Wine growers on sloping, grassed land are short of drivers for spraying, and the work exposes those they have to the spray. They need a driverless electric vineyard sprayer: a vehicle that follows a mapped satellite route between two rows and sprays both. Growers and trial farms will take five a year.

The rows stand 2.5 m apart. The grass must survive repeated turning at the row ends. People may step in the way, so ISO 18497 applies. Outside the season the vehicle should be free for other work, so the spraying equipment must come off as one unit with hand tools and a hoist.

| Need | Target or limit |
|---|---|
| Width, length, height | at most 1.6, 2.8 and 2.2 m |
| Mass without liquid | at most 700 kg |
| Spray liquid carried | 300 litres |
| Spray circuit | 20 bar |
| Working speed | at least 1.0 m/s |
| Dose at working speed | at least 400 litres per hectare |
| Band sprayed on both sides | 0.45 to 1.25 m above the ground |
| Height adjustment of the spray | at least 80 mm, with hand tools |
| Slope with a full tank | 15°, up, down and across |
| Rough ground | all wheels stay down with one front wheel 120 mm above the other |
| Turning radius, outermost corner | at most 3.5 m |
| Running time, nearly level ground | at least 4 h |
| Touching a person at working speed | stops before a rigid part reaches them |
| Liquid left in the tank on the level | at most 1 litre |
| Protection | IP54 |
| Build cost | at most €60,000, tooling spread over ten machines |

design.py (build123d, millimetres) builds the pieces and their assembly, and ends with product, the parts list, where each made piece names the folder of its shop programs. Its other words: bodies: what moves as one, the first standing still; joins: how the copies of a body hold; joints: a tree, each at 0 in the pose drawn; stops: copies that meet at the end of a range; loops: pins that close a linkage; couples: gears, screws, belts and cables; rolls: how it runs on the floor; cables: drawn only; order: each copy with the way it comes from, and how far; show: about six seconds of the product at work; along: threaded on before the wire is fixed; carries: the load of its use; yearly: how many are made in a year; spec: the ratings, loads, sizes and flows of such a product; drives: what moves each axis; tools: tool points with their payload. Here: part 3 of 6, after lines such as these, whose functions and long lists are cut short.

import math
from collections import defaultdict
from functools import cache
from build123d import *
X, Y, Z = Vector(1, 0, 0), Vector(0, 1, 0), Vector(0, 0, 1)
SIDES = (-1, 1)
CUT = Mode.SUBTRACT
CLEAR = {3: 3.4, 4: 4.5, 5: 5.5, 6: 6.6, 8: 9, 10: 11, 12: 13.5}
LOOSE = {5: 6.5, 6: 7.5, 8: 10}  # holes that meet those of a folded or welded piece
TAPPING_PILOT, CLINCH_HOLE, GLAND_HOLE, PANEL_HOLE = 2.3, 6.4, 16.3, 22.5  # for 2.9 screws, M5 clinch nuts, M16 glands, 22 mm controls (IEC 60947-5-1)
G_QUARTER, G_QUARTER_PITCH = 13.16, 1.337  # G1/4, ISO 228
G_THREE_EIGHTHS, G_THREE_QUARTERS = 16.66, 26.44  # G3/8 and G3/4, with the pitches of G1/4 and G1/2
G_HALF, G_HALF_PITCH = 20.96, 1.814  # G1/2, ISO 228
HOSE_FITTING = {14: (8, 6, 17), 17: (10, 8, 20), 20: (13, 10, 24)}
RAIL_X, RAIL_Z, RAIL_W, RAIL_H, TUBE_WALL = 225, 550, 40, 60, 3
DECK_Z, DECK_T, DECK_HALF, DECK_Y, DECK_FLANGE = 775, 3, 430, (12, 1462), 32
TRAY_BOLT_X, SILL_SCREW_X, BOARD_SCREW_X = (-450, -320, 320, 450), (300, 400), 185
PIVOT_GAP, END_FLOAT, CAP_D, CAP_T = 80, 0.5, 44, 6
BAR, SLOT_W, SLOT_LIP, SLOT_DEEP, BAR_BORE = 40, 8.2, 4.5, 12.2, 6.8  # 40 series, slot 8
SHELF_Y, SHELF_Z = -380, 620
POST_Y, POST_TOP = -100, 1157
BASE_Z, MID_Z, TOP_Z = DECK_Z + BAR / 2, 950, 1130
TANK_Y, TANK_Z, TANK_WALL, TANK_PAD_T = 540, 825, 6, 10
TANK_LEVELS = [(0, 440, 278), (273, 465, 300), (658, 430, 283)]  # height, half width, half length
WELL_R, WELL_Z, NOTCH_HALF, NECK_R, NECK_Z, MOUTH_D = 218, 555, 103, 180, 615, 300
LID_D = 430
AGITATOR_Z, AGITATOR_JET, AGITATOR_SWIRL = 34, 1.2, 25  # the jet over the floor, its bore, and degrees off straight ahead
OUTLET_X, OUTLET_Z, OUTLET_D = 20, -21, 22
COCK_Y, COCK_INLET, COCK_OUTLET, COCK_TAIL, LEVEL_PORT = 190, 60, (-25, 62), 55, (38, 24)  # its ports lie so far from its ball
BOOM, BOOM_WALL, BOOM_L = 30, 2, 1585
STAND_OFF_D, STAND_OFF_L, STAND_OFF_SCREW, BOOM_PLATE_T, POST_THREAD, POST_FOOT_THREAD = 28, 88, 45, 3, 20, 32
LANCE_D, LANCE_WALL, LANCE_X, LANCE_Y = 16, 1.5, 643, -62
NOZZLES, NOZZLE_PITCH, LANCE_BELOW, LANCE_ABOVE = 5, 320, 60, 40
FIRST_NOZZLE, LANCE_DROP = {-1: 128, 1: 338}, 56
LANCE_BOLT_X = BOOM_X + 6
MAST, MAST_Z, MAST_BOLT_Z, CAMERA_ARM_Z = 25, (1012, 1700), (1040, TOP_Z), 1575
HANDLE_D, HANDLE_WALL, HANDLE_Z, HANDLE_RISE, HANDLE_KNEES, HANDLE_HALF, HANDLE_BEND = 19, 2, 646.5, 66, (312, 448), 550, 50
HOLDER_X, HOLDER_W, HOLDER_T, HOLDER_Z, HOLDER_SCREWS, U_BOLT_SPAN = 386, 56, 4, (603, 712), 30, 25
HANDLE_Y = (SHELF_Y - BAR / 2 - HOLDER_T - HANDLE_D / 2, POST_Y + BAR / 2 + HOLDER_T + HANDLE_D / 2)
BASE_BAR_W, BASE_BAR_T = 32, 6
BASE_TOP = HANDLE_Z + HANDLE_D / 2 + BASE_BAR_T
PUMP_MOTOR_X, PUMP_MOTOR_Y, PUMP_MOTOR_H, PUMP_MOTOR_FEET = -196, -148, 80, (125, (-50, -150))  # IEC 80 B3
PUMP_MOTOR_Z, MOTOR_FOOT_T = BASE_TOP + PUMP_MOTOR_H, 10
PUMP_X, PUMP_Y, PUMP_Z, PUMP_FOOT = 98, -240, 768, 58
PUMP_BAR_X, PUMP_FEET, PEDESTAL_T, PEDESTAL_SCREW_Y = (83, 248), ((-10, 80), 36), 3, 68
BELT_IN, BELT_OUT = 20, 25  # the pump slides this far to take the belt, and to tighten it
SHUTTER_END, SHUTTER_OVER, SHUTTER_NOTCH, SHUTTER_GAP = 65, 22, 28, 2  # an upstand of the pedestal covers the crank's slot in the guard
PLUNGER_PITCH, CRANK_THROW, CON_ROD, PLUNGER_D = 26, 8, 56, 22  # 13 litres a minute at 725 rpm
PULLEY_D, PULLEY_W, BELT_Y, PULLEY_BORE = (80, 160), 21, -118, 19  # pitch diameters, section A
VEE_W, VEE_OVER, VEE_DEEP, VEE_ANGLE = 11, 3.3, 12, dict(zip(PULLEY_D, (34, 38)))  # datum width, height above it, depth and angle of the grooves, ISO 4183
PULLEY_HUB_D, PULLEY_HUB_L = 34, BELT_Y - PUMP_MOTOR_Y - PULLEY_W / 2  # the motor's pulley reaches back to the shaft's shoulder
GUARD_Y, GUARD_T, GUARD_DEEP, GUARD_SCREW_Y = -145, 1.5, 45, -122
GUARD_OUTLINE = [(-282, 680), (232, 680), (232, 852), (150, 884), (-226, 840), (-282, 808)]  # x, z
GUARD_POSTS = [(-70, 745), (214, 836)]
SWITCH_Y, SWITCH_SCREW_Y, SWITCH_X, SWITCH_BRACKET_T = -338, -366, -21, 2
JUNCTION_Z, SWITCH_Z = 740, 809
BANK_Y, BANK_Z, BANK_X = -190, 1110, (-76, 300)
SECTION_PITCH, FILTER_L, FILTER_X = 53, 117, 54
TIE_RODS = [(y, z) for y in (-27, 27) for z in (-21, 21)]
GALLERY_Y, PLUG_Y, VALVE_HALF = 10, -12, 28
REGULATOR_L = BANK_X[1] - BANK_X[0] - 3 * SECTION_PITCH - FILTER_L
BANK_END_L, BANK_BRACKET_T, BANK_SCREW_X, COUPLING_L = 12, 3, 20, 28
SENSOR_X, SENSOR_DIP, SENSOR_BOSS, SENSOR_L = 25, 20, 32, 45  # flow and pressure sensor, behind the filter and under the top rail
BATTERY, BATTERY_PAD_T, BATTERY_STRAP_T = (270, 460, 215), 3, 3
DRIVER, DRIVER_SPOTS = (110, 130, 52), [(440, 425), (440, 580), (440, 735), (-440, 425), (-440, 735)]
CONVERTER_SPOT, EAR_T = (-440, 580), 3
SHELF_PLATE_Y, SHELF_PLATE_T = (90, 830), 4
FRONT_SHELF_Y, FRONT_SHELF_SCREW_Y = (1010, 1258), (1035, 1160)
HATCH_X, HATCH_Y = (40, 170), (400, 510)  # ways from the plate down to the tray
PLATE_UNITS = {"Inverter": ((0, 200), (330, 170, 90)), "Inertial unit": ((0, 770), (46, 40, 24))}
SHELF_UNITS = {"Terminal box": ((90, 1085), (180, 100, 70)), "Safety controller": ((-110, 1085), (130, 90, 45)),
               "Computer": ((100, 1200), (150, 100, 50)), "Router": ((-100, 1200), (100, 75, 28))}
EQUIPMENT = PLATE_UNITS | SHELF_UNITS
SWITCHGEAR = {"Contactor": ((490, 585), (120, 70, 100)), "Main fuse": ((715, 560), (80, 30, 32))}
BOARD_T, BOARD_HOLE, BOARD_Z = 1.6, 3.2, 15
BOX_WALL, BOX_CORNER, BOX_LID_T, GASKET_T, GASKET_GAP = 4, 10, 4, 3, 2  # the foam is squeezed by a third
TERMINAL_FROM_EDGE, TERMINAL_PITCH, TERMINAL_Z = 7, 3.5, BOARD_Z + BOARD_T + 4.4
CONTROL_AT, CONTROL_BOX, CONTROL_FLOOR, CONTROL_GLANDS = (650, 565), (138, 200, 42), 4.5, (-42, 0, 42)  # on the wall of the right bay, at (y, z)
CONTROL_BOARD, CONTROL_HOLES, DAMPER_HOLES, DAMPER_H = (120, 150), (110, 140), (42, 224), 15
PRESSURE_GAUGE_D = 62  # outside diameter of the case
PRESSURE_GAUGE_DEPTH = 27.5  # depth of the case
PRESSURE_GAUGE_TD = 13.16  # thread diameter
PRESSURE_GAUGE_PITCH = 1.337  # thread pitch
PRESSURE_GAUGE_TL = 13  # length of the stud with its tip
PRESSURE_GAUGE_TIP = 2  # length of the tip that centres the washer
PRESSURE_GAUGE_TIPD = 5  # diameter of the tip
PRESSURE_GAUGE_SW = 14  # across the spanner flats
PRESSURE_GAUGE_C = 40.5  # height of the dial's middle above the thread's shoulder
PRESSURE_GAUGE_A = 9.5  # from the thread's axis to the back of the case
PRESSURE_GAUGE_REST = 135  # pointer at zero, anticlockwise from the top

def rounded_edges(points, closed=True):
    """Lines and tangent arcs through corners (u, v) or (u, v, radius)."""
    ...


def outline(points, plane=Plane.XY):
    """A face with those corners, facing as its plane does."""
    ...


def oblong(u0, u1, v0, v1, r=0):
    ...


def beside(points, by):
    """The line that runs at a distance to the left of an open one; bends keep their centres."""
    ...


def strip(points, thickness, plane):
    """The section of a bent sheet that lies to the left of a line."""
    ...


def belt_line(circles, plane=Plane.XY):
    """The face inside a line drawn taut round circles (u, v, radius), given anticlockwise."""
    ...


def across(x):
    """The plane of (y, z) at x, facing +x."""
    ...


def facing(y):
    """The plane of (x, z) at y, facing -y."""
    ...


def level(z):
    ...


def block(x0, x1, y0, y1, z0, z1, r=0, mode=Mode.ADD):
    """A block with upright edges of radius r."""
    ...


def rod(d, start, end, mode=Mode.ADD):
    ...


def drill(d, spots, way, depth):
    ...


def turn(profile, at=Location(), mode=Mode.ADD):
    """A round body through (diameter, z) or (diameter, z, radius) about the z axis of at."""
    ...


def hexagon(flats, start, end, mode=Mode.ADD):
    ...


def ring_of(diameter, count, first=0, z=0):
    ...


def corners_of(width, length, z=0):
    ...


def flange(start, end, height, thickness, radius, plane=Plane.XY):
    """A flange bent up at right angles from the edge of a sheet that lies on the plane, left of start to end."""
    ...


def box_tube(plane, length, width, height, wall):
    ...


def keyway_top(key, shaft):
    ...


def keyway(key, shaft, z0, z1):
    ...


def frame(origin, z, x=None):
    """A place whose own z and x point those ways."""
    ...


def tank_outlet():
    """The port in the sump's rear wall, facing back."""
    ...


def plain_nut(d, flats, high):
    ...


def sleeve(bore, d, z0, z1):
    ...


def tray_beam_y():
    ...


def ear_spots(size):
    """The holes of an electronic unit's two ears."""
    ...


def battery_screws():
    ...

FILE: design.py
def make_boom_plate():
    """Caps a rear post and steadies the upper stand-off; the origin is on its top face, over the post's axis."""
    t, half, drop = BOOM_PLATE_T, BAR / 2, POST_TOP + BOOM_PLATE_T - TOP_Z
    top, bend, end = Plane((0, 0, 0), x_dir=X, z_dir=-Z), STAND_OFF_D / 2 - 3, half + STAND_OFF_SCREW + 11
    with BuildPart() as plate:
        extrude(outline([(-half, -half, 2), (end, -half, 2), (end, bend), (half + 6, bend), (half + 6, bend - 4, 1.5), (half + 1, bend - 4, 1.5), (half + 1, half, 2), (-half, half, 2)], top), t)
        flange((end, bend), (half + 6, bend), drop + 13, t, t, top)
        drill(CLEAR[8], [(0, 0, 0)], -Z, t)
        drill(CLEAR[5], [(half + STAND_OFF_SCREW, -STAND_OFF_D / 2, -drop)], -Y, t)
    return plate.part


def nozzle_heights():
    return [LANCE_BELOW + k * NOZZLE_PITCH for k in range(NOZZLES)]


LANCE_L = LANCE_BELOW + (NOZZLES - 1) * NOZZLE_PITCH + LANCE_ABOVE


def make_lance():
    with BuildPart() as lance:
        add(sleeve(LANCE_D - 2 * LANCE_WALL, LANCE_D, 0, LANCE_L))
        drill(6, [(LANCE_D / 2, 0, z) for z in nozzle_heights()], -X, LANCE_D / 2)
    return lance.part


def make_lance_clamp():
    """A slit collar; the lance's axis is the origin, and one bolt both draws it shut and holds it to the boom."""
    back, bolt = POST_Y + BOOM / 2 - LANCE_Y, LANCE_BOLT_X - LANCE_X
    with BuildPart() as clamp:
        extrude(outline([(-5, back), (bolt + 8, back), (bolt + 8, 13, 3), (-13, 13, 10), (-13, -10, 10)], level(-9)), 18)
        drill(LANCE_D, [(0, 0, -9)], Z, 18)
        block(0, bolt + 9, -1, 1, -9, 9, mode=CUT)
        drill(CLEAR[5], [(bolt, back, 0)], Y, 40)
    return clamp.part


def make_nozzle_body():
    """Clamps on the lance and feeds the tip along x, through an anti-drip valve."""
    with BuildPart() as body:
        rod(25, (0, 0, -13), (0, 0, 13))
        rod(G_THREE_EIGHTHS, (0, 0, 0), (22, 0, 0))
        drill(LANCE_D, [(0, 0, -13)], Z, 26)
        drill(6, [(0, 0, 0)], X, 22)
    return body.part


def make_nozzle_cap():
    with BuildPart() as cap:
        turn([(G_THREE_EIGHTHS, 14), (25, 14, 2), (27, 28), (25, 40, 4), (8, 40), (1.5, 37), (1.5, 34), (6, 32), (6, 22), (G_THREE_EIGHTHS, 22)], frame((0, 0, 0), X))
    return cap.part


def make_lance_cap():
    with BuildPart() as cap:
        turn([(LANCE_D, -14), (20, -14), (20, 3, 2), (0, 3), (0, 0), (LANCE_D, 0)])
    return cap.part


def make_lance_extension():
    """Lowers the right lance's foot; the lance ends on z = 0."""
    with BuildPart() as extension:
        turn([(LANCE_D, 14), (20, 14), (20, -14), (LANCE_D, -18), (LANCE_D, -LANCE_DROP), (10, -LANCE_DROP), (10, 0), (LANCE_D, 0)])
    return extension.part


def lance_foot(hose):
    """An elbow with a hose tail and its crimped ferrule toward -y."""
    tail, way, ferrule = HOSE_FITTING[hose]
    with BuildPart() as foot:
        turn([(0, -22), (22, -22, 4), (22, 14), (0, 14)])
        rod(tail + 2, (0, 0, -11), (0, -13, -11))
        rod(ferrule, (0, -13, -11), (0, -30, -11))
        drill(LANCE_D, [(0, 0, 0)], Z, 14)
        drill(10, [(0, 0, 0)], -Z, 16)
        drill(way, [(0, 0, -11)], -Y, 30)
    return foot.part


def make_lance_foot():
    return lance_foot(17)


def make_narrow_lance_foot():
    return lance_foot(14)


def make_mast():
    with BuildPart() as mast:
        box_tube(Plane.XY, MAST_Z[1] - MAST_Z[0], MAST, MAST, BOOM_WALL)
        drill(CLEAR[8], [(MAST / 2, 0, z - MAST_Z[0]) for z in MAST_BOLT_Z], -X, BOOM_WALL)
        drill(CLEAR[6], [(MAST / 2, 0, CAMERA_ARM_Z - MAST_Z[0])], -X, BOOM_WALL)
        drill(15, [(-MAST / 2, 0, z - MAST_Z[0]) for z in (*MAST_BOLT_Z, CAMERA_ARM_Z)], X, BOOM_WALL)  # way for the screws' heads
    return mast.part


CAMERA_OUT, CAMERA_Z = 44, 1703  # from the mast's inner face; the camera's underside


def make_camera_arm():
    """A jointed arm; its foot bears on x = 0."""
    top = CAMERA_Z - CAMERA_ARM_Z
    with BuildPart() as arm:
        rod(20, (0, 0, 0), (14, 0, 0))
        rod(10, (14, 0, 0), (CAMERA_OUT, 0, 0))
        turn([(0, -12), (22, -12, 8), (22, 12, 6), (10, 12), (10, top - 42), (19, top - 42, 4), (19, top - 22, 4), (9, top - 22), (9, top - 14), (26, top - 14), (26, top), (6.35, top), (6.35, top + 5), (0, top + 5)], Pos(CAMERA_OUT, 0, 0))
        drill(6, [(0, 0, 0)], X, 13)
    return arm.part


def make_camera():
    with BuildPart() as camera:
        extrude(outline(oblong(-42, 30, 0, 46, 7), facing(17)), 34)
        rod(28, (8, 17, 26), (8, 25, 26))
        rod(18, (-42, 0, 28), (-58, 0, 28))
        extrude(outline(oblong(-32, 22, 7, 39, 2), facing(-16)), 1, mode=CUT)
        drill(6.35, [(0, 0, 0)], Z, 7)  # 1/4-20 tripod socket
    return camera.part


def make_mast_tie():
    half = MAST / 2
    with BuildPart() as tie:
        block(-half - 1.2, half + 1.2, -half - 1.2, half + 9.2, -2.4, 2.4, 4.2)
        block(-half, half, -half, half + 8, -2.4, 2.4, 3, CUT)
    return tie.part


def make_bundle_tie():
    """Drawn tight round two hoses that lie side by side along z."""
    with BuildPart() as tie:
        extrude(outline(oblong(-15, 15, -8, 8, 8), level(-2.4)), 4.8)
        extrude(outline(oblong(-13.8, 13.8, -6.8, 6.8, 6.8), level(-2.4)), 4.8, mode=CUT)
    return tie.part


def make_hose_tie():
    """Round the middle rail and the hose that hangs before it."""
    inside = [(BAR / 2, BAR / 2), (-BAR / 2, BAR / 2), (-BAR / 2 - 19, -BAR / 2 - 8), (-BAR / 2 - 8, -BAR / 2 - 24), (BAR / 2, -BAR / 2)]
    with BuildPart() as tie:
        extrude(belt_line([(u, v, 1.4) for u, v in inside], across(-3.8)), 7.6)
        extrude(outline(inside, across(-3.8)), 7.6, mode=CUT)
    return tie.part


# ======================================================================== tank fittings

def make_lid_ring():
    with BuildPart() as ring:
        turn([(MOUTH_D - 10, -TANK_WALL), (MOUTH_D - 2, -TANK_WALL), (MOUTH_D - 2, 0), (350, 0), (350, 30), (312, 30), (312, 4), (MOUTH_D - 10, 4)])
    return ring.part


def make_tank_lid():
    """Screws on the ring, whose foot is z = 0; it breathes through the hole at its crown."""
    rim = TANK_LEVELS[-1][0] - NECK_Z - 10
    with BuildPart() as lid:
        turn([(350, 8), (358, 8), (358, rim), (LID_D, rim), (LID_D, rim + 18, 6), (230, rim + 42, 500), (6, rim + 42), (6, rim + 38), (228, rim + 38, 496), (330, rim + 24), (330, 30), (350, 30)])
        with Locations((0, 0, rim + 9)), PolarLocations(LID_D / 2, 24):
            Box(6, 22, 12, mode=CUT)  # finger grips
    return lid.part


def make_filler_basket():
    with BuildPart() as basket:
        turn([(308, 4), (308, 6), (MOUTH_D - 15, 6), (246, -198), (0, -198), (0, -200), (250, -200), (MOUTH_D - 11, 4)])
        drill(12, [p for d, n in ((80, 6), (180, 12)) for p in ring_of(d, n, 0, -200)], Z, 2)
    return basket.part


def tank_elbow(hose):
    """Socket-welded in the tank's top; its tail and hose nut point to -y, and its spigot drops through the wall."""
    tail, way, nut = HOSE_FITTING[hose]
    with BuildPart() as elbow:
        turn([(0, -16), (13.6, -16), (13.6, 0), (30, 0), (30, 4), (20, 4), (20, 62, 8), (0, 62)])
        rod(tail + 3, (0, 0, 50), (0, -16, 50))
        rod(nut, (0, -16, 50), (0, -34, 50))
        drill(9, [(0, 0, 54)], -Z, 70)
        drill(way, [(0, 0, 50)], -Y, 34)
    return elbow.part


def make_return_elbow():
    return tank_elbow(14)


def make_relief_elbow():
    return tank_elbow(20)


def make_agitator():
    """A drop tube from an elbow's spigot, and a venturi along the floor: its jet draws in four times its own flow"""
    low, top = AGITATOR_Z - WELL_Z, -TANK_WALL - 1
    venturi = frame((0, 0, low), Y)
    with BuildPart() as agitator:
        turn([(0, low - 10), (20, low - 10, 4), (20, top), (0, top)])
        turn([(0, 0), (18, 0), (18, 16), (6, 30), (0, 30)], venturi)
        turn([(26, 38), (31, 38), (17, 62), (27, 120), (23, 120), (12, 62)], venturi)
        for side in SIDES:
            block(*sorted((side * 6, side * 14.5)), 4, 41, low - 1.5, low + 1.5)
        drill(13.6, [(0, 0, top)], -Z, 16 + top)
        drill(9, [(0, 0, top)], -Z, top - low + 3)
        drill(6, [(0, 0, low)], Y, 20)
        drill(AGITATOR_JET, [(0, 0, low)], Y, 30)
    return agitator.part


SPIGOT_L = TANK_Y + tank_outlet().origin.Y - COCK_Y - COCK_INLET


def make_tank_spigot():
    """Welded into the sump, it runs back under the tank"""
    with BuildPart() as spigot:
        turn([(17, -TANK_WALL - 2), (OUTLET_D, -TANK_WALL - 2), (OUTLET_D, SPIGOT_L - 32), (36, SPIGOT_L - 24), (36, SPIGOT_L), (G_THREE_QUARTERS, SPIGOT_L),
              (G_THREE_QUARTERS, SPIGOT_L - 14), (17, SPIGOT_L - 14)])
    return spigot.part


def make_drain_cock():
    """Sends the sump up to the strainer, or down through the deck; the origin is its ball, and it is drawn as it stands at work"""
    (out_y, out_z), (level_y, level_z) = COCK_OUTLET, LEVEL_PORT
    _, way, nut = HOSE_FITTING[20]
    seat = DECK_Z + 3 - TANK_Z - OUTLET_Z  # it stands on the deck's grommet
    with BuildPart() as cock:
        turn([(0, -COCK_TAIL), (nut, -COCK_TAIL), (nut, seat), (52, seat), (52, 20, 8), (34, 20), (34, out_z + 18, 8), (0, out_z + 18)])
        rod(36, (0, 0, 0), (0, COCK_INLET, 0))
        rod(G_THREE_QUARTERS, (0, 0, 0), (0, COCK_INLET + 12, 0))
        rod(36, (0, 0, out_z), (0, out_y, out_z))
        rod(22, (0, level_y, 0), (0, level_y, level_z))
        rod(14, (0, 0, 0), (36, 0, 0))
        block(30, 36, -8, 8, -8, 90, 2)
        drill(17, [(0, COCK_INLET + 12, 0)], -Y, COCK_INLET + 20)
        drill(17, [(0, 0, 0)], Z, out_z + 8)
        drill(17, [(0, 0, out_z)], -Y, -out_y)
        drill(G_THREE_QUARTERS, [(0, out_y, out_z)], Y, 13)
        drill(G_QUARTER, [(0, level_y, level_z)], -Z, level_z)
        drill(way, [(0, 0, -COCK_TAIL)], Z, COCK_TAIL - 16)
    return cock.part


def line_sensor(d, length):
    """A sealed sensor with a G1/4 stud, whose shoulder is z = 0."""
    with BuildPart() as sensor:
        turn([(0, -10), (G_QUARTER, -10), (G_QUARTER, 0), (d, 0), (d, length - 10), (12, length - 8), (12, length), (0, length)])
        hexagon(19, (0, 0, 0), (0, 0, 7))
    return sensor.part


def make_level_sensor():
    return line_sensor(19, 60)


def make_pressure_sensor():
    return line_sensor(18, SENSOR_L)


def make_flow_sensor():
    return line_sensor(16, SENSOR_L)

def make_suction_strainer():
    """Shut-off cock and line strainer in one body; it screws into the drain cock's outlet, whose face is z = 0."""
    with BuildPart() as strainer:
        turn([(0, -12), (G_THREE_QUARTERS, -12), (G_THREE_QUARTERS, 0), (38, 0), (38, 40), (50, 44), (50, 96), (24, 100), (19, 100), (19, 103), (31, 103), (31, 124), (0, 124)])
        rod(58, (20, 0, 70), (120, 0, 70))
        rod(12, (0, 0, 20), (0, 30, 20))
        block(-50, 8, 30, 35, 13, 27)
        drill(15, [(0, 0, -12)], Z, 136)
    return strainer.part


# ======================================================================== pump set

def handle_line():
    half = [(HANDLE_KNEES[0], 0, HANDLE_BEND), (HANDLE_KNEES[1], HANDLE_RISE, HANDLE_BEND), (HANDLE_HALF, HANDLE_RISE)]
    return [*[(-p[0], *p[1:]) for p in half[::-1]], *half]


def make_carrying_tube():
    start = across(-HANDLE_HALF).shift_origin((-HANDLE_HALF, 0, HANDLE_RISE))
    with BuildPart() as tube:
        with BuildSketch(start):
            Circle(HANDLE_D / 2)
            Circle(HANDLE_D / 2 - HANDLE_WALL, mode=CUT)
        sweep(path=Plane.XZ.location * Wire(rounded_edges(handle_line(), closed=False)))
    return tube.part


def make_grip():
    with BuildPart() as grip:
        turn([(HANDLE_D - 0.4, -82), (26, -82, 1.5), (26, 5, 4), (0, 5), (0, 0), (HANDLE_D - 0.4, 0)])
    return grip.part


def base_bar(holes):
    """Hooks over both carrying tubes; its top is z = 0."""
    out, drop = HANDLE_D / 2 + BASE_BAR_T, -34
    y0, y1 = HANDLE_Y[0] - out, HANDLE_Y[1] + out
    with BuildPart() as bar:
        extrude(strip([(y1, drop), (y1, 0, out), (y0, 0, out), (y0, drop)], BASE_BAR_T, across(-BASE_BAR_W / 2)), BASE_BAR_W)
        drill(CLEAR[8], [(0, y, 0) for y in holes], -Z, BASE_BAR_T)
        drill(6, [(0, y, 0) for y in (SWITCH_SCREW_Y, GUARD_SCREW_Y)], -Z, BASE_BAR_T)
    return bar.part


MOTOR_BAR_X = tuple(PUMP_MOTOR_X + side * PUMP_MOTOR_FEET[0] / 2 for side in SIDES)


def make_motor_bar():
    return base_bar([PUMP_MOTOR_Y + y for y in PUMP_MOTOR_FEET[1]])


def make_pump_bar():
    return base_bar([PUMP_Y + side * PEDESTAL_SCREW_Y for side in SIDES])


def u_bolt_spot():
    """Where the right plate holds the tube, as (x, z), and the way across the tube there."""
    along = Vector(HANDLE_KNEES[1] - HANDLE_KNEES[0], HANDLE_RISE).normalized()
    return Vector(HOLDER_X, HANDLE_Z + (HOLDER_X - HANDLE_KNEES[0]) * along.Y / along.X), Z.cross(along)


def make_tube_holder():
    spot, way = u_bolt_spot()
    with BuildPart() as plate:
        block(-HOLDER_W / 2, HOLDER_W / 2, *HOLDER_Z, -HOLDER_T / 2, HOLDER_T / 2, 3)
        drill(CLEAR[8], [(side * HOLDER_SCREWS / 2, SHELF_Z, -HOLDER_T) for side in SIDES], Z, 2 * HOLDER_T)
        drill(CLEAR[6], [spot + way * (side * U_BOLT_SPAN / 2) - Vector(HOLDER_X, 0, HOLDER_T) for side in SIDES], Z, 2 * HOLDER_T)
    return plate.part


U_BOLT_LEG = HANDLE_D / 2 + HOLDER_T + 11


def make_u_bolt():
    """Round a tube along z; its legs point to -y."""
    half = U_BOLT_SPAN / 2
    with BuildPart() as bolt:
        with BuildSketch(facing(-U_BOLT_LEG)), Locations((half, 0)):
            Circle(3)
        sweep(path=Wire(rounded_edges([(half, -U_BOLT_LEG), (half, half, half), (-half, half, half), (-half, -U_BOLT_LEG)], closed=False)))
    return bolt.part


def make_pedestal():
    """A hat section; its slots let the pump slide to tension the belt. The origin is under the crank."""
    t, high, half = PEDESTAL_T, PUMP_Z - PUMP_FOOT - BASE_TOP, 52
    x0, x1 = PUMP_BAR_X[0] - PUMP_X - BELT_OUT - 12, PUMP_BAR_X[1] - PUMP_X + BELT_IN + 12
    side = [(PEDESTAL_SCREW_Y + 14, 0), (half - t, 0, 2 * t), (half - t, high - t, t)]
    front, crank, notch = GUARD_Y - PUMP_Y - SHUTTER_GAP, PUMP_Z - BASE_TOP, SHUTTER_NOTCH / 2
    with BuildPart() as pedestal:
        extrude(strip([*[(-p[0], *p[1:]) for p in side], *side[::-1]], t, across(x0)), x1 - x0)
        block(x0, SHUTTER_END, side[0][0], front - 2 * t, 0, t)
        flange((SHUTTER_END, front - 2 * t), (x0, front - 2 * t), crank + SHUTTER_OVER, t, t)
        extrude(outline(oblong(-notch, notch, crank - notch, crank + SHUTTER_OVER + SHUTTER_NOTCH, notch), facing(front)), t, mode=CUT)
        for x in PUMP_BAR_X:
            for y in (-PEDESTAL_SCREW_Y, PEDESTAL_SCREW_Y):
                block(x - PUMP_X - BELT_OUT - 4.5, x - PUMP_X + BELT_IN + 4.5, y - 4.5, y + 4.5, 0, t, 4.5, CUT)
        drill(CLEAR[8], [(x, side * PUMP_FEET[1] / 2, high) for x in PUMP_FEET[0] for side in SIDES], -Z, t)
    return pedestal.part


# The pump's motor and the pump have their shafts along y, at the origin.
ALONG_Y = frame((0, 0, 0), Y, -X)  # own z forward and own y up
PULLEY_KEY = (6, 6)
# Each shaft ends a little short of its pulley's face, so that the washer clamps the pulley to the shoulder.
MOTOR_SHAFT_END, CRANK_END = (BELT_Y - y + PULLEY_W / 2 - END_FLOAT for y in (PUMP_MOTOR_Y, PUMP_Y))


def keyed_end(end, key_length, margin):
    """The key and the tapped centre of a shaft that ends at that y."""
    block(-PULLEY_KEY[0] / 2, PULLEY_KEY[0] / 2, end - margin - key_length, end - margin, 0, keyway_top(PULLEY_KEY, PULLEY_BORE) - 0.3)
    drill(6, [(0, end, 0)], -Y, 16)


def make_pump_motor_case():
    """The shaft's shoulder is at y = 0."""
    span, rows = PUMP_MOTOR_FEET
    with BuildPart() as case:
        turn([(25.2, -2), (70, -2), (146, -16, 8), (146, -160), (165, -160), (165, -237, 22), (0, -237), (0, -235), (161, -235, 20), (161, -190), (140, -190), (140, -184), (25.2, -184),
              (25.2, -160), (81, -160), (81, -30), (25.2, -30)], ALONG_Y)
        for k in range(14):  # fins
            add(Rot(0, 20 * k - 130, 0) * Solid.make_box(3, 140, 8, Plane((-1.5, -160, 71))))
        for side in SIDES:
            extrude(outline([(side * 76, -PUMP_MOTOR_H), (side * 76, MOTOR_FOOT_T - PUMP_MOTOR_H), (side * 52, MOTOR_FOOT_T - PUMP_MOTOR_H), (side * 52, -48), (side * 36, -60), (side * 36, -PUMP_MOTOR_H)], facing(-36)), 128)
        drill(10, [(side * span / 2, y, -PUMP_MOTOR_H) for side in SIDES for y in rows], Z, MOTOR_FOOT_T)
        extrude(outline(oblong(-38, 38, -146, -64, 10), Plane((0, 0, 0), x_dir=(1, 0, -1.4), z_dir=(1.4, 0, 1)).offset(66)), 52, taper=4)  # terminal box
        with BuildSketch(facing(-234)):  # the fan cover's slots
            for r in (50, 38, 26):
                Circle(r + 3)
                Circle(r - 3, mode=CUT)
            for k in range(4):
                Rectangle(120, 5, rotation=45 * k, mode=CUT)
            Circle(7)
        extrude(amount=4, mode=CUT)
    return case.part


def make_pump_motor_rotor():
    with BuildPart() as rotor:
        turn([(0, MOTOR_SHAFT_END), (PULLEY_BORE - 0.02, MOTOR_SHAFT_END), (PULLEY_BORE - 0.02, 0), (25, 0), (25, -30.2), (80, -30.2), (80, -159.8), (25, -159.8),
              (25, -200), (130, -200), (130, -204), (36, -204), (36, -226), (0, -226)], ALONG_Y)
        for k in range(4):  # fan blades
            add(Rot(0, 45 * k, 0) * Solid.make_box(128, 22, 2, Plane((-64, -225, -1))))
        keyed_end(MOTOR_SHAFT_END, 32, 4)
    return rotor.part


PLUNGER_Y = (-PLUNGER_PITCH, 0, PLUNGER_PITCH)
CRANK_PINS = [Vector(CRANK_THROW, y, 0).rotate(Axis.Y, 120 * k + 60) for k, y in enumerate(PLUNGER_Y)]
WRIST_PINS = [Vector(p.X + math.sqrt(CON_ROD ** 2 - p.Z ** 2), p.Y, 0) for p in CRANK_PINS]
PUMP_HEAD_X, REGULATOR_X, OIL_CAP_X = (124, 250), 221, 72


def make_crankcase():
    edge = [(-46, 38, 14), (50, 34, 30), (PUMP_HEAD_X[0], 18), (PUMP_HEAD_X[0], -18), (94, -26, 10), (94, -PUMP_FOOT), (66, -PUMP_FOOT), (62, -44), (8, -44), (4, -PUMP_FOOT), (-24, -PUMP_FOOT), (-46, -36, 14)]
    with BuildPart() as case:
        extrude(outline(edge, facing(44)), 88)
        turn([(0, -54), (64, -54), (72, -44), (72, 44), (60, 62), (0, 62)], ALONG_Y)
        rod(26, (OIL_CAP_X, 0, 20), (OIL_CAP_X, 0, 34))
        for root, tip in ((26, 14), (0, 0), (-24, -13)):  # ribs from the bearing to the flange
            extrude(outline([(20, root - 2.5), (PUMP_HEAD_X[0] - 6, tip - 2), (PUMP_HEAD_X[0] - 6, tip + 2), (20, root + 2.5)], facing(-44)), 4)
        block(PUMP_HEAD_X[0] - 7, PUMP_HEAD_X[0], -49, -43, -18, 18)
        extrude(outline(oblong(-33, 46, -31, 28, 20), facing(39)), 78, mode=CUT)
        drill(25.2, [(0, -54, 0)], Y, 116)
        drill(44, [(0, -54, 0)], Y, 6)
        drill(16, [(OIL_CAP_X, 0, 34)], -Z, 12)
        drill(25, [(PUMP_HEAD_X[0], y, 0) for y in PLUNGER_Y], -X, 10)
        drill(PLUNGER_D + 0.1, [(30, y, 0) for y in PLUNGER_Y], X, PUMP_HEAD_X[0] - 30)
        drill(8, [(x, side * PUMP_FEET[1] / 2, -PUMP_FOOT) for x in PUMP_FEET[0] for side in SIDES], Z, 16)
    return case.part


def make_crankshaft():
    shoulder = BELT_Y - PUMP_Y - PULLEY_W / 2
    with BuildPart() as crank:
        turn([(0, -52), (25, -52), (25, -38.8), (36, -38.8), (36, -35), (12, -35), (12, 35), (36, 35), (36, 38.8), (25, 38.8), (25, shoulder),
              (PULLEY_BORE - 0.02, shoulder), (PULLEY_BORE - 0.02, CRANK_END), (0, CRANK_END)], ALONG_Y)
        for pin in CRANK_PINS:
            rod(30, pin - Y * 7, pin + Y * 7)
            for side in SIDES:
                rod(36, pin + Y * side * 6.2, pin + Y * side * 9)
        keyed_end(CRANK_END, 16, 2)
    return crank.part


def make_connecting_rod():
    """The big end is the origin, the small end lies on x, and the pins run along y."""
    with BuildPart() as link:
        extrude(belt_line([(0, 0, 19), (22, 0, 5)], facing(6)), 12)
        extrude(belt_line([(20, 0, 4), (CON_ROD, 0, 7)], facing(5)), 10)
        drill(30.1, [(0, -6, 0)], Y, 12)
        drill(8.1, [(CON_ROD, -6, 0)], Y, 12)
    return link.part


def make_plunger():
    """With its crosshead, whose wrist pin is the origin."""
    with BuildPart() as plunger:
        rod(PLUNGER_D, (-9, 0, 0), (105, 0, 0))
        block(-9, 8, -5.1, 5.1, -11, 11, mode=CUT)
        rod(8, (0, -6, 0), (0, 6, 0))
    return plunger.part


def make_pump_head():
    """Cylinders, valve block with six check valves under screw plugs, relief valve and air chamber."""
    x0, x1 = PUMP_HEAD_X
    with BuildPart() as head:
        block(x0, x0 + 10, -44, 44, -18, 18, 3)
        for y in PLUNGER_Y:
            rod(28, (x0, y, 0), (190, y, 0))
            rod(25, (x0 - 10, y, 0), (x0, y, 0))
        block(188, x1, -44, 44, -20, 16, 6)
        block(194, x1, -34, 34, -88, -20, 8)
        for y in PLUNGER_Y:
            for z in (0, -44):
                hexagon(19, (x1, y, z), (x1 + 6, y, z))
        turn([(0, 16), (56, 16), (56, 22), (40, 24), (40, 52), (48, 54), (48, 62), (22, 66), (22, 84), (16, 84), (16, 104), (0, 104)], Pos(REGULATOR_X, -18, 0))
        turn([(0, 16), (20, 16), (20, 66), (40, 82, 10), (40, 134, 18), (0, 134)], Pos(REGULATOR_X + 14, 34, 0))
        rod(15, (REGULATOR_X, -18, 40), (REGULATOR_X - 8, -58, 46))  # relief outlet and its hose nut
        rod(HOSE_FITTING[20][2], (REGULATOR_X - 5.2, -44, 43.9), (REGULATOR_X - 8, -58, 46))
        rod(19, (222, 34, -70), (222, 62, -70))  # suction tail and its hose nut
        rod(29, (222, 42, -70), (222, 62, -70))
        drill(PLUNGER_D + 0.1, [(x0 - 10, y, 0) for y in PLUNGER_Y], X, 66)
        drill(8, [(180, y, 0) for y in PLUNGER_Y], X, 45)
        drill(10, [(222, -32, 0)], Y, 64)
        drill(10, [(222, 0, 0)], -Z, 75)
        drill(13, [(222, 62, -70)], -Y, 66)
        drill(8, [(222, 0, 0)], X, 34)
        drill(G_QUARTER, [(x1 + 6, 0, 0)], -X, 12)
    return head.part


def make_pump_cock():
    with BuildPart() as cock:
        x = PUMP_HEAD_X[1] + 6
        turn([(8, x - 10), (G_QUARTER, x - 10), (G_QUARTER, x), (20, x), (20, x + 36), (15, x + 38), (15, x + 44), (HOSE_FITTING[17][2], x + 44), (HOSE_FITTING[17][2], x + 62), (8, x + 62)], frame((0, 0, 0), X))
        rod(6, (x + 20, 0, 8), (x + 20, 0, 23))
    return cock.part


def make_pump_lever():
    with BuildPart() as lever:
        block(PUMP_HEAD_X[1] + 20, PUMP_HEAD_X[1] + 62, -6, 6, 17, 25, 4)
        drill(6, [(PUMP_HEAD_X[1] + 26, 0, 17)], Z, 6)
    return lever.part


def make_pressure_knob():
    with BuildPart() as knob:
        turn([(0, 108), (16, 108), (16, 84), (44, 84), (44, 124), (64, 126), (64, 140, 5), (36, 149), (0, 149)])
        with Locations((0, 0, 133)), PolarLocations(33, 10):
            Cylinder(4, 20, mode=CUT)
    return knob.part


def make_oil_cap():
    with BuildPart() as cap:
        turn([(0, 24), (16, 24), (16, 34), (48, 34, 3), (48, 44, 4), (16, 48), (0, 48)])
    return cap.part


def make_crank_cap():
    with BuildPart() as cap:
        turn([(0, -54), (30, -54), (30, -48), (44, -48), (44, -54), (52, -54), (52, -58), (40, -60), (36, -76, 12), (0, -76)], ALONG_Y)
    return cap.part


def vee_width(angle, depth):
    """So far under the rim."""
    return VEE_W + 2 * (VEE_OVER - depth) * math.tan(math.radians(angle / 2))


def pulley_profile(pitch):
    """Rim diameter, groove floor, and the groove's width at rim and floor, for an A belt."""
    rim = pitch + 2 * VEE_OVER
    return rim, rim - 2 * VEE_DEEP, vee_width(VEE_ANGLE[pitch], 0), vee_width(VEE_ANGLE[pitch], VEE_DEEP)


def belt_rim(pitch):
    rim, floor, wide, narrow = pulley_profile(pitch)
    half = PULLEY_W / 2
    turn([(PULLEY_BORE, -half), (rim, -half), (rim, -wide / 2), (floor, -narrow / 2), (floor, narrow / 2), (rim, wide / 2), (rim, half), (PULLEY_BORE, half)])


def make_motor_pulley():
    half = PULLEY_W / 2
    with BuildPart() as wheel:
        belt_rim(PULLEY_D[0])
        add(sleeve(PULLEY_BORE, PULLEY_HUB_D, -half - PULLEY_HUB_L, -half))
        keyway(PULLEY_KEY, PULLEY_BORE, -half - PULLEY_HUB_L, half)
    return wheel.part


def make_pump_pulley():
    half = PULLEY_W / 2
    with BuildPart() as wheel:
        belt_rim(PULLEY_D[1])
        keyway(PULLEY_KEY, PULLEY_BORE, -half, half)
        drill(25, ring_of(85, 6, 0, -half), Z, PULLEY_W)
    return wheel.part


def make_pulley_washer():
    return sleeve(6.4, 30, 0, 2)


def make_v_belt():
    """In the plane of (x, z), with its middle on y = 0. Bending closes its flanks to each groove's angle; they are drawn at the mean"""
    wheels = [(PUMP_MOTOR_X, PUMP_MOTOR_Z, PULLEY_D[0] / 2), (PUMP_X, PUMP_Z, PULLEY_D[1] / 2)]
    path = belt_line(wheels, Plane.XZ).outer_wire()
    top, low = (vee_width(sum(VEE_ANGLE.values()) / 2, depth) / 2 for depth in (0, 8))
    with BuildPart() as belt:
        run = path.edges().filter_by(GeomType.LINE).sort_by(Axis.Z)[-1]
        way = (run % 0) * math.copysign(1, (run % 0).X)
        sweep(outline([(VEE_OVER, -top), (VEE_OVER, top), (VEE_OVER - 8, low), (VEE_OVER - 8, -low)], Plane(run @ 0, x_dir=way.cross(Y), z_dir=way)), path)
    return belt.part


def make_guard_plate():
    """Stands between the machines and their pulleys; its rear face is y = 0, and its foot points forward."""
    face, out = Plane((0, 0, 0), x_dir=-X, z_dir=Y), 2 * GUARD_T
    x0, x1, foot = GUARD_OUTLINE[0][0] - 3, PUMP_BAR_X[1] + BASE_BAR_W / 2, BASE_TOP + out
    edge = [(x0, foot), (x1, foot), (x1, foot + 16), *[(x + math.copysign(3, x), z + 3) for x, z in GUARD_OUTLINE[1:]]]
    with BuildPart() as plate:
        extrude(outline([(-x, z) for x, z in edge], face), GUARD_T)
        flange((-x1, foot), (-x0, foot), 34, GUARD_T, GUARD_T, face)
        drill(CLEAR[6], [(x, GUARD_SCREW_Y - GUARD_Y, BASE_TOP) for x in (MOTOR_BAR_X[0], PUMP_BAR_X[1])], Z, GUARD_T)
        drill(PULLEY_HUB_D + 6, [(PUMP_MOTOR_X, 0, PUMP_MOTOR_Z)], Y, GUARD_T)
        extrude(outline(oblong(-PUMP_X - BELT_OUT - 15, -PUMP_X + BELT_IN + 15, PUMP_Z - 15, PUMP_Z + 15, 15), face), GUARD_T, mode=CUT)
        drill(CLEAR[6], [(x, 0, z) for x, z in GUARD_POSTS], Y, GUARD_T)
    return plate.part


def make_guard_cover():
    """A pan over the belt; its outer face is y = 0."""
    face, out = Plane.XZ, 2 * GUARD_T
    edge = beside([*GUARD_OUTLINE[-1:], *GUARD_OUTLINE, *GUARD_OUTLINE[:1]], out)[1:-1]
    with BuildPart() as cover:
        extrude(outline(edge, face), GUARD_T)
        for start, end in zip(edge, [*edge[1:], edge[0]]):
            relief = (Vector(*end) - Vector(*start)).normalized() * GUARD_T
            flange(tuple(Vector(*start) + relief)[:2], tuple(Vector(*end) - relief)[:2], GUARD_DEEP + GUARD_T - 0.5, GUARD_T, GUARD_T, face)
        drill(CLEAR[6], [(x, 0, z) for x, z in GUARD_POSTS], -Y, GUARD_T)
    return cover.part


def make_guard_post():
    return plain_nut(6, 10, GUARD_DEEP)


def switch_screws():
    return [(SWITCH_X + side * 25, z) for side in SIDES for z in (JUNCTION_Z, SWITCH_Z)]


def make_switch_bracket():
    """Its rear face is y = 0, and its foot points back."""
    t = SWITCH_BRACKET_T
    face, foot = facing(t), BASE_TOP + 2 * t
    x0, x1 = MOTOR_BAR_X[1] - 12, PUMP_BAR_X[0] + 22
    with BuildPart() as bracket:
        extrude(outline([(x0, foot), (x1, foot), (x1, foot + 10), (73, 750), (18, 830, 4), (-68, 830, 4), (-68, foot + 9, 4), (x0, foot + 9, 2)], face), t)
        flange((x0, foot), (x1, foot), 42, t, t, face)
        drill(CLEAR[6], [(x, SWITCH_SCREW_Y - SWITCH_Y, BASE_TOP) for x in (MOTOR_BAR_X[1], PUMP_BAR_X[0])], Z, t)
        drill(CLEAR[4], [(x, 0, z) for x, z in switch_screws()], Y, t)
    return bracket.part


def make_junction_box():
    """Its back is y = 0."""
    with BuildPart() as box:
        extrude(outline(oblong(-44, 44, -44, 44, 5), facing(0)), 34)
        extrude(outline(oblong(-43, 43, -43, 43, 4), facing(-34)), 1)
        extrude(outline(oblong(-44, 44, -44, 44, 5), facing(-35)), 11)
        drill(9, [(p.X, -46, p.Y) for p in corners_of(72, 72)], Y, 2)
        for p in corners_of(72, 72):  # the lid's screws
            turn([(0, 0), (7, 0), (7, 1), (4, 2.2), (0, 2.2)], frame((p.X, -44, p.Y), -Y))
            block(p.X - 2.5, p.X + 2.5, -47, -45.2, p.Y - 0.5, p.Y + 0.5, mode=CUT)
        for side in SIDES:
            rod(20, (side * 44, -20, 2), (side * 60, -20, 2))
        drill(4, [(side * 25, 0, 0) for side in SIDES], -Y, 10)
    return box.part


def make_switch_case():
    with BuildPart() as case:
        extrude(outline(oblong(-38, 38, -20, 20, 6), facing(0)), 42, taper=3)
        drill(4, [(side * 25, 0, 0) for side in SIDES], -Y, 10)
    return case.part


def switch_button(x):
    with BuildPart() as button:
        extrude(outline(oblong(x - 9.5, x + 9.5, -9, 11, 2), facing(-42)), 5)
    return button.part


def make_on_button():
    return switch_button(-2)


def make_off_button():
    return switch_button(19)


# ======================================================================== valve bank; the gallery runs along x

def manifold(length):
    """A module of the bank about its middle, with the gallery and the holes for the tie rods."""
    half = length / 2
    extrude(outline(oblong(-26, 26, -VALVE_HALF, VALVE_HALF, 8), across(-half)), length)
    for y, z in TIE_RODS:
        rod(13, (-half, y, z), (half, y, z))
    for x in (-half, half - 5):
        extrude(outline(oblong(-34, 34, -VALVE_HALF, VALVE_HALF, 7), across(x)), 5)
    drill(6.4, [(-half, y, z) for y, z in TIE_RODS], X, length)
    drill(14, [(-half, GALLERY_Y, 0)], X, length)


def plug_seat():
    """The plug's bore, its port from the gallery, and the outlet's G1/2 socket below."""
    rod(28, (0, PLUG_Y, -38), (0, PLUG_Y, -VALVE_HALF + 1))
    drill(18.1, [(0, PLUG_Y, -16)], Z, 32)
    drill(10.1, [(0, PLUG_Y, 16)], Z, 64)
    drill(8, [(0, GALLERY_Y, 0)], -Y, GALLERY_Y - PLUG_Y)
    drill(9, [(0, PLUG_Y, -16)], -Z, 12)
    drill(G_HALF, [(0, PLUG_Y, -38)], Z, 12)


def make_section_valve_body():
    with BuildPart() as body:
        manifold(SECTION_PITCH)
        block(-19, 19, -30, 18, VALVE_HALF, 38, 4)
        block(-23, 23, -36, 48, 52, 66, 6)
        block(-25, 25, -39, 52, 66, 71, 7)
        extrude(outline(oblong(-24.5, 24.5, -38, 51, 7), level(71)), 59, taper=2.5)
        fillet(body.faces().sort_by(Axis.Z)[-1].edges(), 3)
        block(-12, 12, -24, 10, 38, 52, 3)
        drill(9, [(side * 22, -38, 76) for side in SIDES], Z, 60)  # flutes over the cap's screws
        for x in (-10, 7):  # ribs between the tie rods
            block(x, x + 3, -31, -25, -18, 18)
        plug_seat()
    return body.part


def make_section_valve_band():
    with BuildPart() as band:
        block(-22, 22, -36, 22, 38, 52, 6)
        block(-12, 12, -24, 10, 38, 52, 3, CUT)
    return band.part


def make_valve_plug():
    """Drawn open; a quarter turn shuts its port."""
    with BuildPart() as plug:
        turn([(0, -15.9), (18, -15.9), (18, 15.9), (10, 15.9), (10, 79), (0, 79)])
        drill(8, [(0, 0, 0)], Y, 10)
        drill(9, [(0, 0, 4)], -Z, 20)
    return plug.part


def make_regulating_valve_body():
    with BuildPart() as body:
        manifold(REGULATOR_L)
        block(-30, 22, -30, 22, VALVE_HALF, 76, 8)
        extrude(outline([(-60, 78, 8), (74, 74, 8), (88, 132), (82, 180, 5), (-52, 180, 5), (-60, 118)], facing(36)), 76)
        extrude(outline([(-62, 108), (0, 134, 150), (92, 138), (92, 145), (0, 141, 157), (-62, 115)], facing(38)), 80)  # the lid's seam
        block(48, 54, -42, 38, 138, 181)
        rod(8, (-17, -30, 62), (-17, -40, 62))
        plug_seat()
    return body.part


def make_regulating_valve_knob():
    with BuildPart() as knob:
        turn([(0, 40), (8, 40), (8, 30), (22, 30), (22, 44, 3), (0, 44)], frame((-17, 0, 62), -Y))
    return knob.part


SENSOR_WAY = Y.rotate(Axis.X, -SENSOR_DIP)
SENSOR_SEATS = [Vector(side * SENSOR_X, GALLERY_Y, 0) + SENSOR_WAY * SENSOR_BOSS for side in SIDES]


def make_line_filter():
    x = FILTER_X - FILTER_L / 2
    with BuildPart() as filter_:
        manifold(FILTER_L)
        turn([(0, -VALVE_HALF + 1), (48, -VALVE_HALF + 1), (72, -54), (98, -56, 3), (98, -64), (92, -66), (92, -100, 4), (66, -102), (62, -178, 16), (0, -178)], Pos(x, 0, 0))
        drill(G_QUARTER, [(x, 0, -178)], Z, 12)
        for seat in SENSOR_SEATS:
            rod(20, seat, seat - SENSOR_WAY * 20)
        drill(G_QUARTER, SENSOR_SEATS, -SENSOR_WAY, 12)
        drill(8, SENSOR_SEATS, -SENSOR_WAY, SENSOR_BOSS)
        with Locations((x, 0, -82)), PolarLocations(47, 12):
            Box(5, 9, 30, mode=CUT)
    return filter_.part


def make_filter_drain():
    with BuildPart() as drain:
        turn([(0, -168), (G_QUARTER, -168), (G_QUARTER, -178), (20, -178), (20, -208), (12, -210), (12, -222), (0, -222)])
        rod(6, (0, 0, -199), (20, 0, -199))
    return drain.part


def make_cock_lever():
    """On the +x side of a cock of 20 across."""
    with BuildPart() as lever:
        turn([(0, 20), (6, 20), (6, 10), (16, 10), (16, 20), (9, 22), (9, 38, 3), (0, 38)], frame((0, 0, 0), X))
    return lever.part


def outlet_profile(length):
    return [(9, 10), (G_HALF, 10), (G_HALF, 0), (21, 0), (21, -30), (15, -32), (15, -38), (18, -38), (18, -length), (9, -length)]


def hose_union(hose):
    """G1/2 nipple, swivel nut, tail and crimped ferrule."""
    tail, way, ferrule = HOSE_FITTING[hose]
    with BuildPart() as union:
        turn([*outlet_profile(62)[:5], (tail + 4, -32), (tail + 4, -38), (ferrule, -38), (ferrule, -62), (way, -62), (way, -30), (9, -30)])
        hexagon(23, (0, 0, -9), (0, 0, -27))
        drill(9, [(0, 0, 0)], -Z, 30)
    return union.part


def make_hose_union():
    return hose_union(14)


def make_inlet_union():
    return hose_union(17)


def make_outlet_cock():
    with BuildPart() as cock:
        turn([*outlet_profile(58)[:-1], (20, -58), (20, -92), (14, -94), (14, -108), (9, -108)])
        hexagon(23, (0, 0, -9), (0, 0, -27))
        rod(6, (7, 0, -80), (15, 0, -80))
        drill(9, [(0, 0, 0)], -Z, 30)
    return cock.part


def make_hose_elbow():
    """Crimped on a cock's tail, whose end is z = 0; its ferrule points along x."""
    _, way, ferrule = HOSE_FITTING[17]
    with BuildPart() as elbow:
        turn([(0, -21), (18, -21, 4), (18, 12), (14, 12), (14, 0), (0, 0)])
        turn([(0, 0), (14, 0), (14, 22), (ferrule, 22), (ferrule, 50), (0, 50)], frame((0, 0, -12), X))
        drill(9, [(0, 0, 0)], -Z, 16)
        drill(way, [(0, 0, -12)], X, 50)
    return elbow.part


def make_hose_coupling():
    """Crimped on a cock's tail, whose end is z = 0."""
    tail, way, ferrule = HOSE_FITTING[14]
    with BuildPart() as coupling:
        turn([(14, 12), (18, 12), (18, -3), (tail + 4, -5), (tail + 4, -8), (ferrule, -8), (ferrule, -COUPLING_L), (way, -COUPLING_L), (way, 0), (14, 0)])
    return coupling.part


def make_outlet_lever():
    with BuildPart() as lever:
        block(10, 17, -6, 6, -88, -56, 2)
        drill(6, [(10, 0, -80)], X, 5)
    return lever.part


def make_bank_end():
    """Closes the gallery at x = 0, and has a G1/2 socket."""
    with BuildPart() as end:
        extrude(outline(oblong(-34, 34, -VALVE_HALF, VALVE_HALF, 7), across(0)), BANK_END_L)
        drill(6.4, [(0, y, z) for y, z in TIE_RODS], X, BANK_END_L)
        drill(G_HALF, [(0, GALLERY_Y, 0)], X, BANK_END_L)
    return end.part


TEE_NUT_L, TEE_KNEE = 9, 17


def make_gauge_nut():
    """Turns on the tee's stem, so that the tee is screwed in and out without swinging."""
    with BuildPart() as nut:
        rod(G_HALF, (0, 0, 10), (0, 0, 0))
        hexagon(23, (0, 0, 0), (0, 0, -TEE_NUT_L))
        drill(13, [(0, 0, 10)], -Z, 10 + TEE_NUT_L)
        drill(16, [(0, 0, 10)], -Z, 3)
    return nut.part


def make_gauge_tee():
    """Its stem lies along z in the swivel nut, and it slants toward its own -y."""
    knee, way = Vector(0, 0, -TEE_KNEE), Vector(0, -1, -0.8).normalized()
    up = Vector(0, 0.8, -1).normalized()
    with BuildPart() as tee:
        turn([(0, 10), (16, 10), (16, 7), (13, 7), (13, -TEE_NUT_L), (18, -TEE_NUT_L), (18, -TEE_KNEE - 7), (0, -TEE_KNEE - 7)])
        rod(15, knee, knee + way * 66)
        hexagon(17, knee + way * 66, knee + way * 94)
        branch = gauge_seat().origin
        rod(18, branch - up * 23, branch)
        drill(7, [(0, 0, 10)], -Z, TEE_KNEE + 13)
        drill(6, [knee], way, 40)
        drill(5, [branch], -up, 23)
        drill(G_QUARTER, [branch], -up, 14)
    return tee.part


def gauge_seat():
    """The mouth of the tee's branch, facing out."""
    way, up = Vector(0, -1, -0.8).normalized(), Vector(0, 0.8, -1).normalized()
    return Plane(Vector(0, 0, -TEE_KNEE) + way * 38 + up * 23, x_dir=X, z_dir=up)


def make_pressure_gauge_stem():
    down, up = (Align.CENTER, Align.CENTER, Align.MAX), (Align.CENTER, Align.CENTER, Align.MIN)
    with BuildPart() as stem:
        Box(PRESSURE_GAUGE_SW, PRESSURE_GAUGE_SW, PRESSURE_GAUGE_C, align=up)  # the spanner flats
        with Locations(Location((0, 0, PRESSURE_GAUGE_C), (90, 0, 0))):
            Cylinder(PRESSURE_GAUGE_D / 2 - 1, 3 * PRESSURE_GAUGE_SW, mode=Mode.SUBTRACT)  # the case sits on it
        Cylinder(PRESSURE_GAUGE_TD / 2, PRESSURE_GAUGE_TL - PRESSURE_GAUGE_TIP, align=down)
        chamfer(stem.edges().group_by(Axis.Z)[0], PRESSURE_GAUGE_PITCH / 2)
        Cylinder(PRESSURE_GAUGE_TIPD / 2, PRESSURE_GAUGE_TL, align=down)
        Cylinder(PRESSURE_GAUGE_TIPD / 4, PRESSURE_GAUGE_TL + 2, align=down, mode=Mode.SUBTRACT)
    return stem.part


def make_pressure_gauge_case():
    up = (Align.CENTER, Align.CENTER, Align.MIN)
    front = PRESSURE_GAUGE_DEPTH - PRESSURE_GAUGE_A
    with BuildPart(Plane((0, 0, PRESSURE_GAUGE_C), (1, 0, 0), (0, -1, 0))) as case:
        with Locations((0, 0, -PRESSURE_GAUGE_A)):
            Cylinder(PRESSURE_GAUGE_D / 2 - 1, PRESSURE_GAUGE_DEPTH, align=up)
        fillet(case.edges().group_by(Axis.Y)[-1], 2)
        with Locations((0, 0, front - 6)):
            Cylinder(PRESSURE_GAUGE_D / 2, 6, align=up)  # the ring that holds the window
        fillet(case.edges().group_by(Axis.Y)[0], 0.9)
        with Locations((0, 0, front - 5)):
            Cylinder(PRESSURE_GAUGE_D / 2 - 2.5, 5, align=up, mode=Mode.SUBTRACT)
    return case.part


def make_pressure_gauge_dial():
    with BuildPart() as dial:
        with BuildSketch(Plane((0, PRESSURE_GAUGE_A - PRESSURE_GAUGE_DEPTH + 5, PRESSURE_GAUGE_C), (1, 0, 0), (0, -1, 0))):
            Circle(PRESSURE_GAUGE_D / 2 - 2.6)
            with PolarLocations(PRESSURE_GAUGE_D * 0.385, 51, -45, 270, endpoint=True):
                Rectangle(PRESSURE_GAUGE_D * 0.03, PRESSURE_GAUGE_D * 0.005, mode=Mode.SUBTRACT)  # the ticks are printed, but drawn cut through
            with PolarLocations(PRESSURE_GAUGE_D * 0.37, 11, -45, 270, endpoint=True):
                Rectangle(PRESSURE_GAUGE_D * 0.06, PRESSURE_GAUGE_D * 0.012, mode=Mode.SUBTRACT)
        extrude(amount=0.5)
    return dial.part


def make_pressure_gauge_pointer():
    with BuildPart() as pointer:
        with BuildSketch(Plane((0, PRESSURE_GAUGE_A - PRESSURE_GAUGE_DEPTH + 4.3, PRESSURE_GAUGE_C), (1, 0, 0), (0, -1, 0))):
            Circle(PRESSURE_GAUGE_D * 0.05)
            with Locations(Location((0, 0, 0), (0, 0, PRESSURE_GAUGE_REST))):
                Polygon((-PRESSURE_GAUGE_D * 0.025, -PRESSURE_GAUGE_D * 0.13), (PRESSURE_GAUGE_D * 0.025, -PRESSURE_GAUGE_D * 0.13), (PRESSURE_GAUGE_D * 0.004, PRESSURE_GAUGE_D * 0.36), (-PRESSURE_GAUGE_D * 0.004, PRESSURE_GAUGE_D * 0.36), align=None)
        extrude(amount=0.5)
    return pointer.part


def make_bank_bracket():
    """Its web lies on x = 0 to 3 and its foot points to +x; it is the same above and below, so it serves both ends."""
    t, reach = BANK_BRACKET_T, POST_Y - BAR / 2 - BANK_Y
    web, bend = across(0), reach - 2 * t
    with BuildPart() as bracket:
        extrude(outline([(-36, -30, 6), (bend - 14, -30), (bend - 4, -44), (bend, -44), (bend, 44), (bend - 4, 44), (bend - 14, 30), (-36, 30, 6)], web), t)
        flange((bend, -44), (bend, 44), BANK_SCREW_X + 13, t, t, web)
        drill(CLEAR[6], [(0, y, z) for y, z in TIE_RODS], X, t)
        drill(28, [(0, GALLERY_Y, 0)], X, t)
        drill(CLEAR[8], [(BANK_SCREW_X, reach, side * (TOP_Z - BANK_Z)) for side in SIDES], -Y, t)
    return bracket.part


BANK_ROD_L = BANK_X[1] - BANK_X[0] + 2 * (BANK_END_L + BANK_BRACKET_T + 9)


# ======================================================================== electrics

def make_battery():
    width, length, high = BATTERY
    with BuildPart() as battery:
        block(-width / 2, width / 2, -length / 2, length / 2, 0, high - 18, 10)
        block(3 - width / 2, width / 2 - 3, 3 - length / 2, length / 2 - 3, high - 18, high, 7)
        for side in SIDES:
            rod(22, (0, side * 150, high), (0, side * 150, high + 12))
    return battery.part


def make_battery_pad():
    with BuildPart() as pad:
        block(-BATTERY[0], BATTERY[0], -BATTERY[1] / 2, BATTERY[1] / 2, 0, BATTERY_PAD_T, 10)
    return pad.part


def make_battery_strap():
    """Its feet lie on z = 0, and it holds the batteries down on their rubber pad."""
    t, top = BATTERY_STRAP_T, BATTERY_PAD_T + BATTERY[2]
    side = [(BATTERY[0] + 48, 0), (BATTERY[0] + 0.3, 0, 2 * t), (BATTERY[0] + 0.3, top, t)]
    with BuildPart() as strap:
        extrude(strip([*[(-p[0], *p[1:]) for p in side], *side[::-1]], t, facing(20)), 40)
        drill(CLEAR[8], [(x, 0, 0) for x, _ in battery_screws()], Z, 10)
    return strap.part


def flanged_unit(size, fins=0):
    """A sealed electronic unit on a base with an ear at each side; its cables end on its case, their plugs and studs undrawn"""
    width, length, high = size
    with BuildPart() as unit:
        block(-width / 2, width / 2, -length / 2, length / 2, 0, high, 4)
        block(-width / 2 - 14, width / 2 + 14, -min(length / 2, 40), min(length / 2, 40), 0, EAR_T, 4)
        for k in range(fins):
            x = (k + 0.5) * (width - 16) / fins - width / 2 + 8
            block(x - 3, x + 3, -length / 2, length / 2, high - 8, high, mode=CUT)
        drill(CLEAR[5], ear_spots(size), Z, EAR_T)
    return unit.part


def make_motor_driver():
    return flanged_unit(DRIVER, 8)


def make_converter():
    return flanged_unit((*DRIVER[:2], 44), 6)


def equipment(name):
    size = (EQUIPMENT | SWITCHGEAR)[name][1]
    return flanged_unit(size, size[0] // 16 if name in ("Inverter", "Computer") else 0)


def equipment_studs(units):
    return [Vector(*spot) + p for spot, size in units.values() for p in ear_spots(size)]


def make_equipment_plate():
    half, t = RAIL_X - RAIL_W / 2 - 6, SHELF_PLATE_T
    with BuildPart() as plate:
        block(-half, half, *SHELF_PLATE_Y, 0, t, 6)
        drill(LOOSE[6], [(side * BOARD_SCREW_X, y) for side in SIDES for y in tray_beam_y()], Z, t)
        drill(5, equipment_studs(PLATE_UNITS), Z, t)
        for side in SIDES:
            block(*sorted(side * x for x in HATCH_X), *HATCH_Y, 0, t, 15, CUT)
    return plate.part

def make_front_shelf():
    """Lies on the rails, under the deck's hatch."""
    half = RAIL_X + RAIL_W / 2 - 4
    with BuildPart() as shelf:
        block(-half, half, *FRONT_SHELF_Y, 0, SHELF_PLATE_T, 6)
        drill(LOOSE[6], [(side * RAIL_X, y) for side in SIDES for y in FRONT_SHELF_SCREW_Y], Z, SHELF_PLATE_T)
        drill(5, equipment_studs(SHELF_UNITS), Z, SHELF_PLATE_T)
    return shelf.part


def make_box_damper():
    with BuildPart() as damper:
        turn([(0, -10), (4, -10), (4, 0), (15, 0), (15, DAMPER_H), (4, DAMPER_H), (4, DAMPER_H - 4), (0, DAMPER_H - 4)])
    return damper.part


def notched(size, inset):
    """A box's plan, drawn in by inset, without the corners that take the lid's screws."""
    x, y = size[0] / 2 - inset, size[1] / 2 - inset
    quarter = [(x, y - BOX_CORNER, 1), (x - BOX_CORNER, y - BOX_CORNER, 1 + inset), (x - BOX_CORNER, y, 1)]
    return [(i * u, j * v, r) for i, j in ((1, 1), (-1, 1), (-1, -1), (1, -1)) for u, v, r in quarter[::i * j]]


def lid_screws(size, z=0):
    return corners_of(size[0] - BOX_CORNER, size[1] - BOX_CORNER, z)


def sealed_box(size, floor, board_holes, glands, gland_end, ears, ear_hole):
    """Its only holes into the room are those of the glands; the lid's screws and the ears lie outside the gasket."""
    width, length, high = size
    reach = [max(side * p[k] for p in ears) + ear_hole + 3.5 for k in (0, 1) for side in SIDES]
    with BuildPart() as box:
        block(-width / 2, width / 2, -length / 2, length / 2, 0, high, 5)
        block(-reach[0], reach[1], -reach[2], reach[3], 0, floor, 6)
        extrude(outline(notched(size, BOX_WALL), level(floor)), high, mode=CUT)
        for spot in corners_of(*board_holes):
            rod(7.5, spot, spot + Z * BOARD_Z)
        for spot in lid_screws(size, high):  # the lid stops on these collars
            rod(6.5, spot, spot + Z * GASKET_GAP)
        drill(TAPPING_PILOT, corners_of(*board_holes, BOARD_Z), -Z, 10)
        drill(TAPPING_PILOT, lid_screws(size, high + GASKET_GAP), -Z, 12)
        drill(ear_hole, ears, Z, floor)
        drill(GLAND_HOLE, [(x, gland_end * length / 2, TERMINAL_Z) for x in glands], -Y * gland_end, BOX_WALL)
    return box.part


def box_lid(size):
    with BuildPart() as lid:
        block(-size[0] / 2, size[0] / 2, -size[1] / 2, size[1] / 2, 0, BOX_LID_T, 5)
        drill(CLEAR[3], lid_screws(size), Z, BOX_LID_T)
    return lid.part


def box_gasket(size):
    """Closed-cell foam, drawn at its free thickness."""
    with BuildPart() as gasket:
        extrude(outline(notched(size, 0)), GASKET_T)
        extrude(outline(notched(size, BOX_WALL)), GASKET_T, mode=CUT)
    return gasket.part


def make_control_box():
    return sealed_box(CONTROL_BOX, CONTROL_FLOOR, CONTROL_HOLES, CONTROL_GLANDS, -1, [tuple(p) for p in corners_of(*DAMPER_HOLES)], CLEAR[4])


def make_control_lid():
    return box_lid(CONTROL_BOX)


def make_control_gasket():
    return box_gasket(CONTROL_BOX)
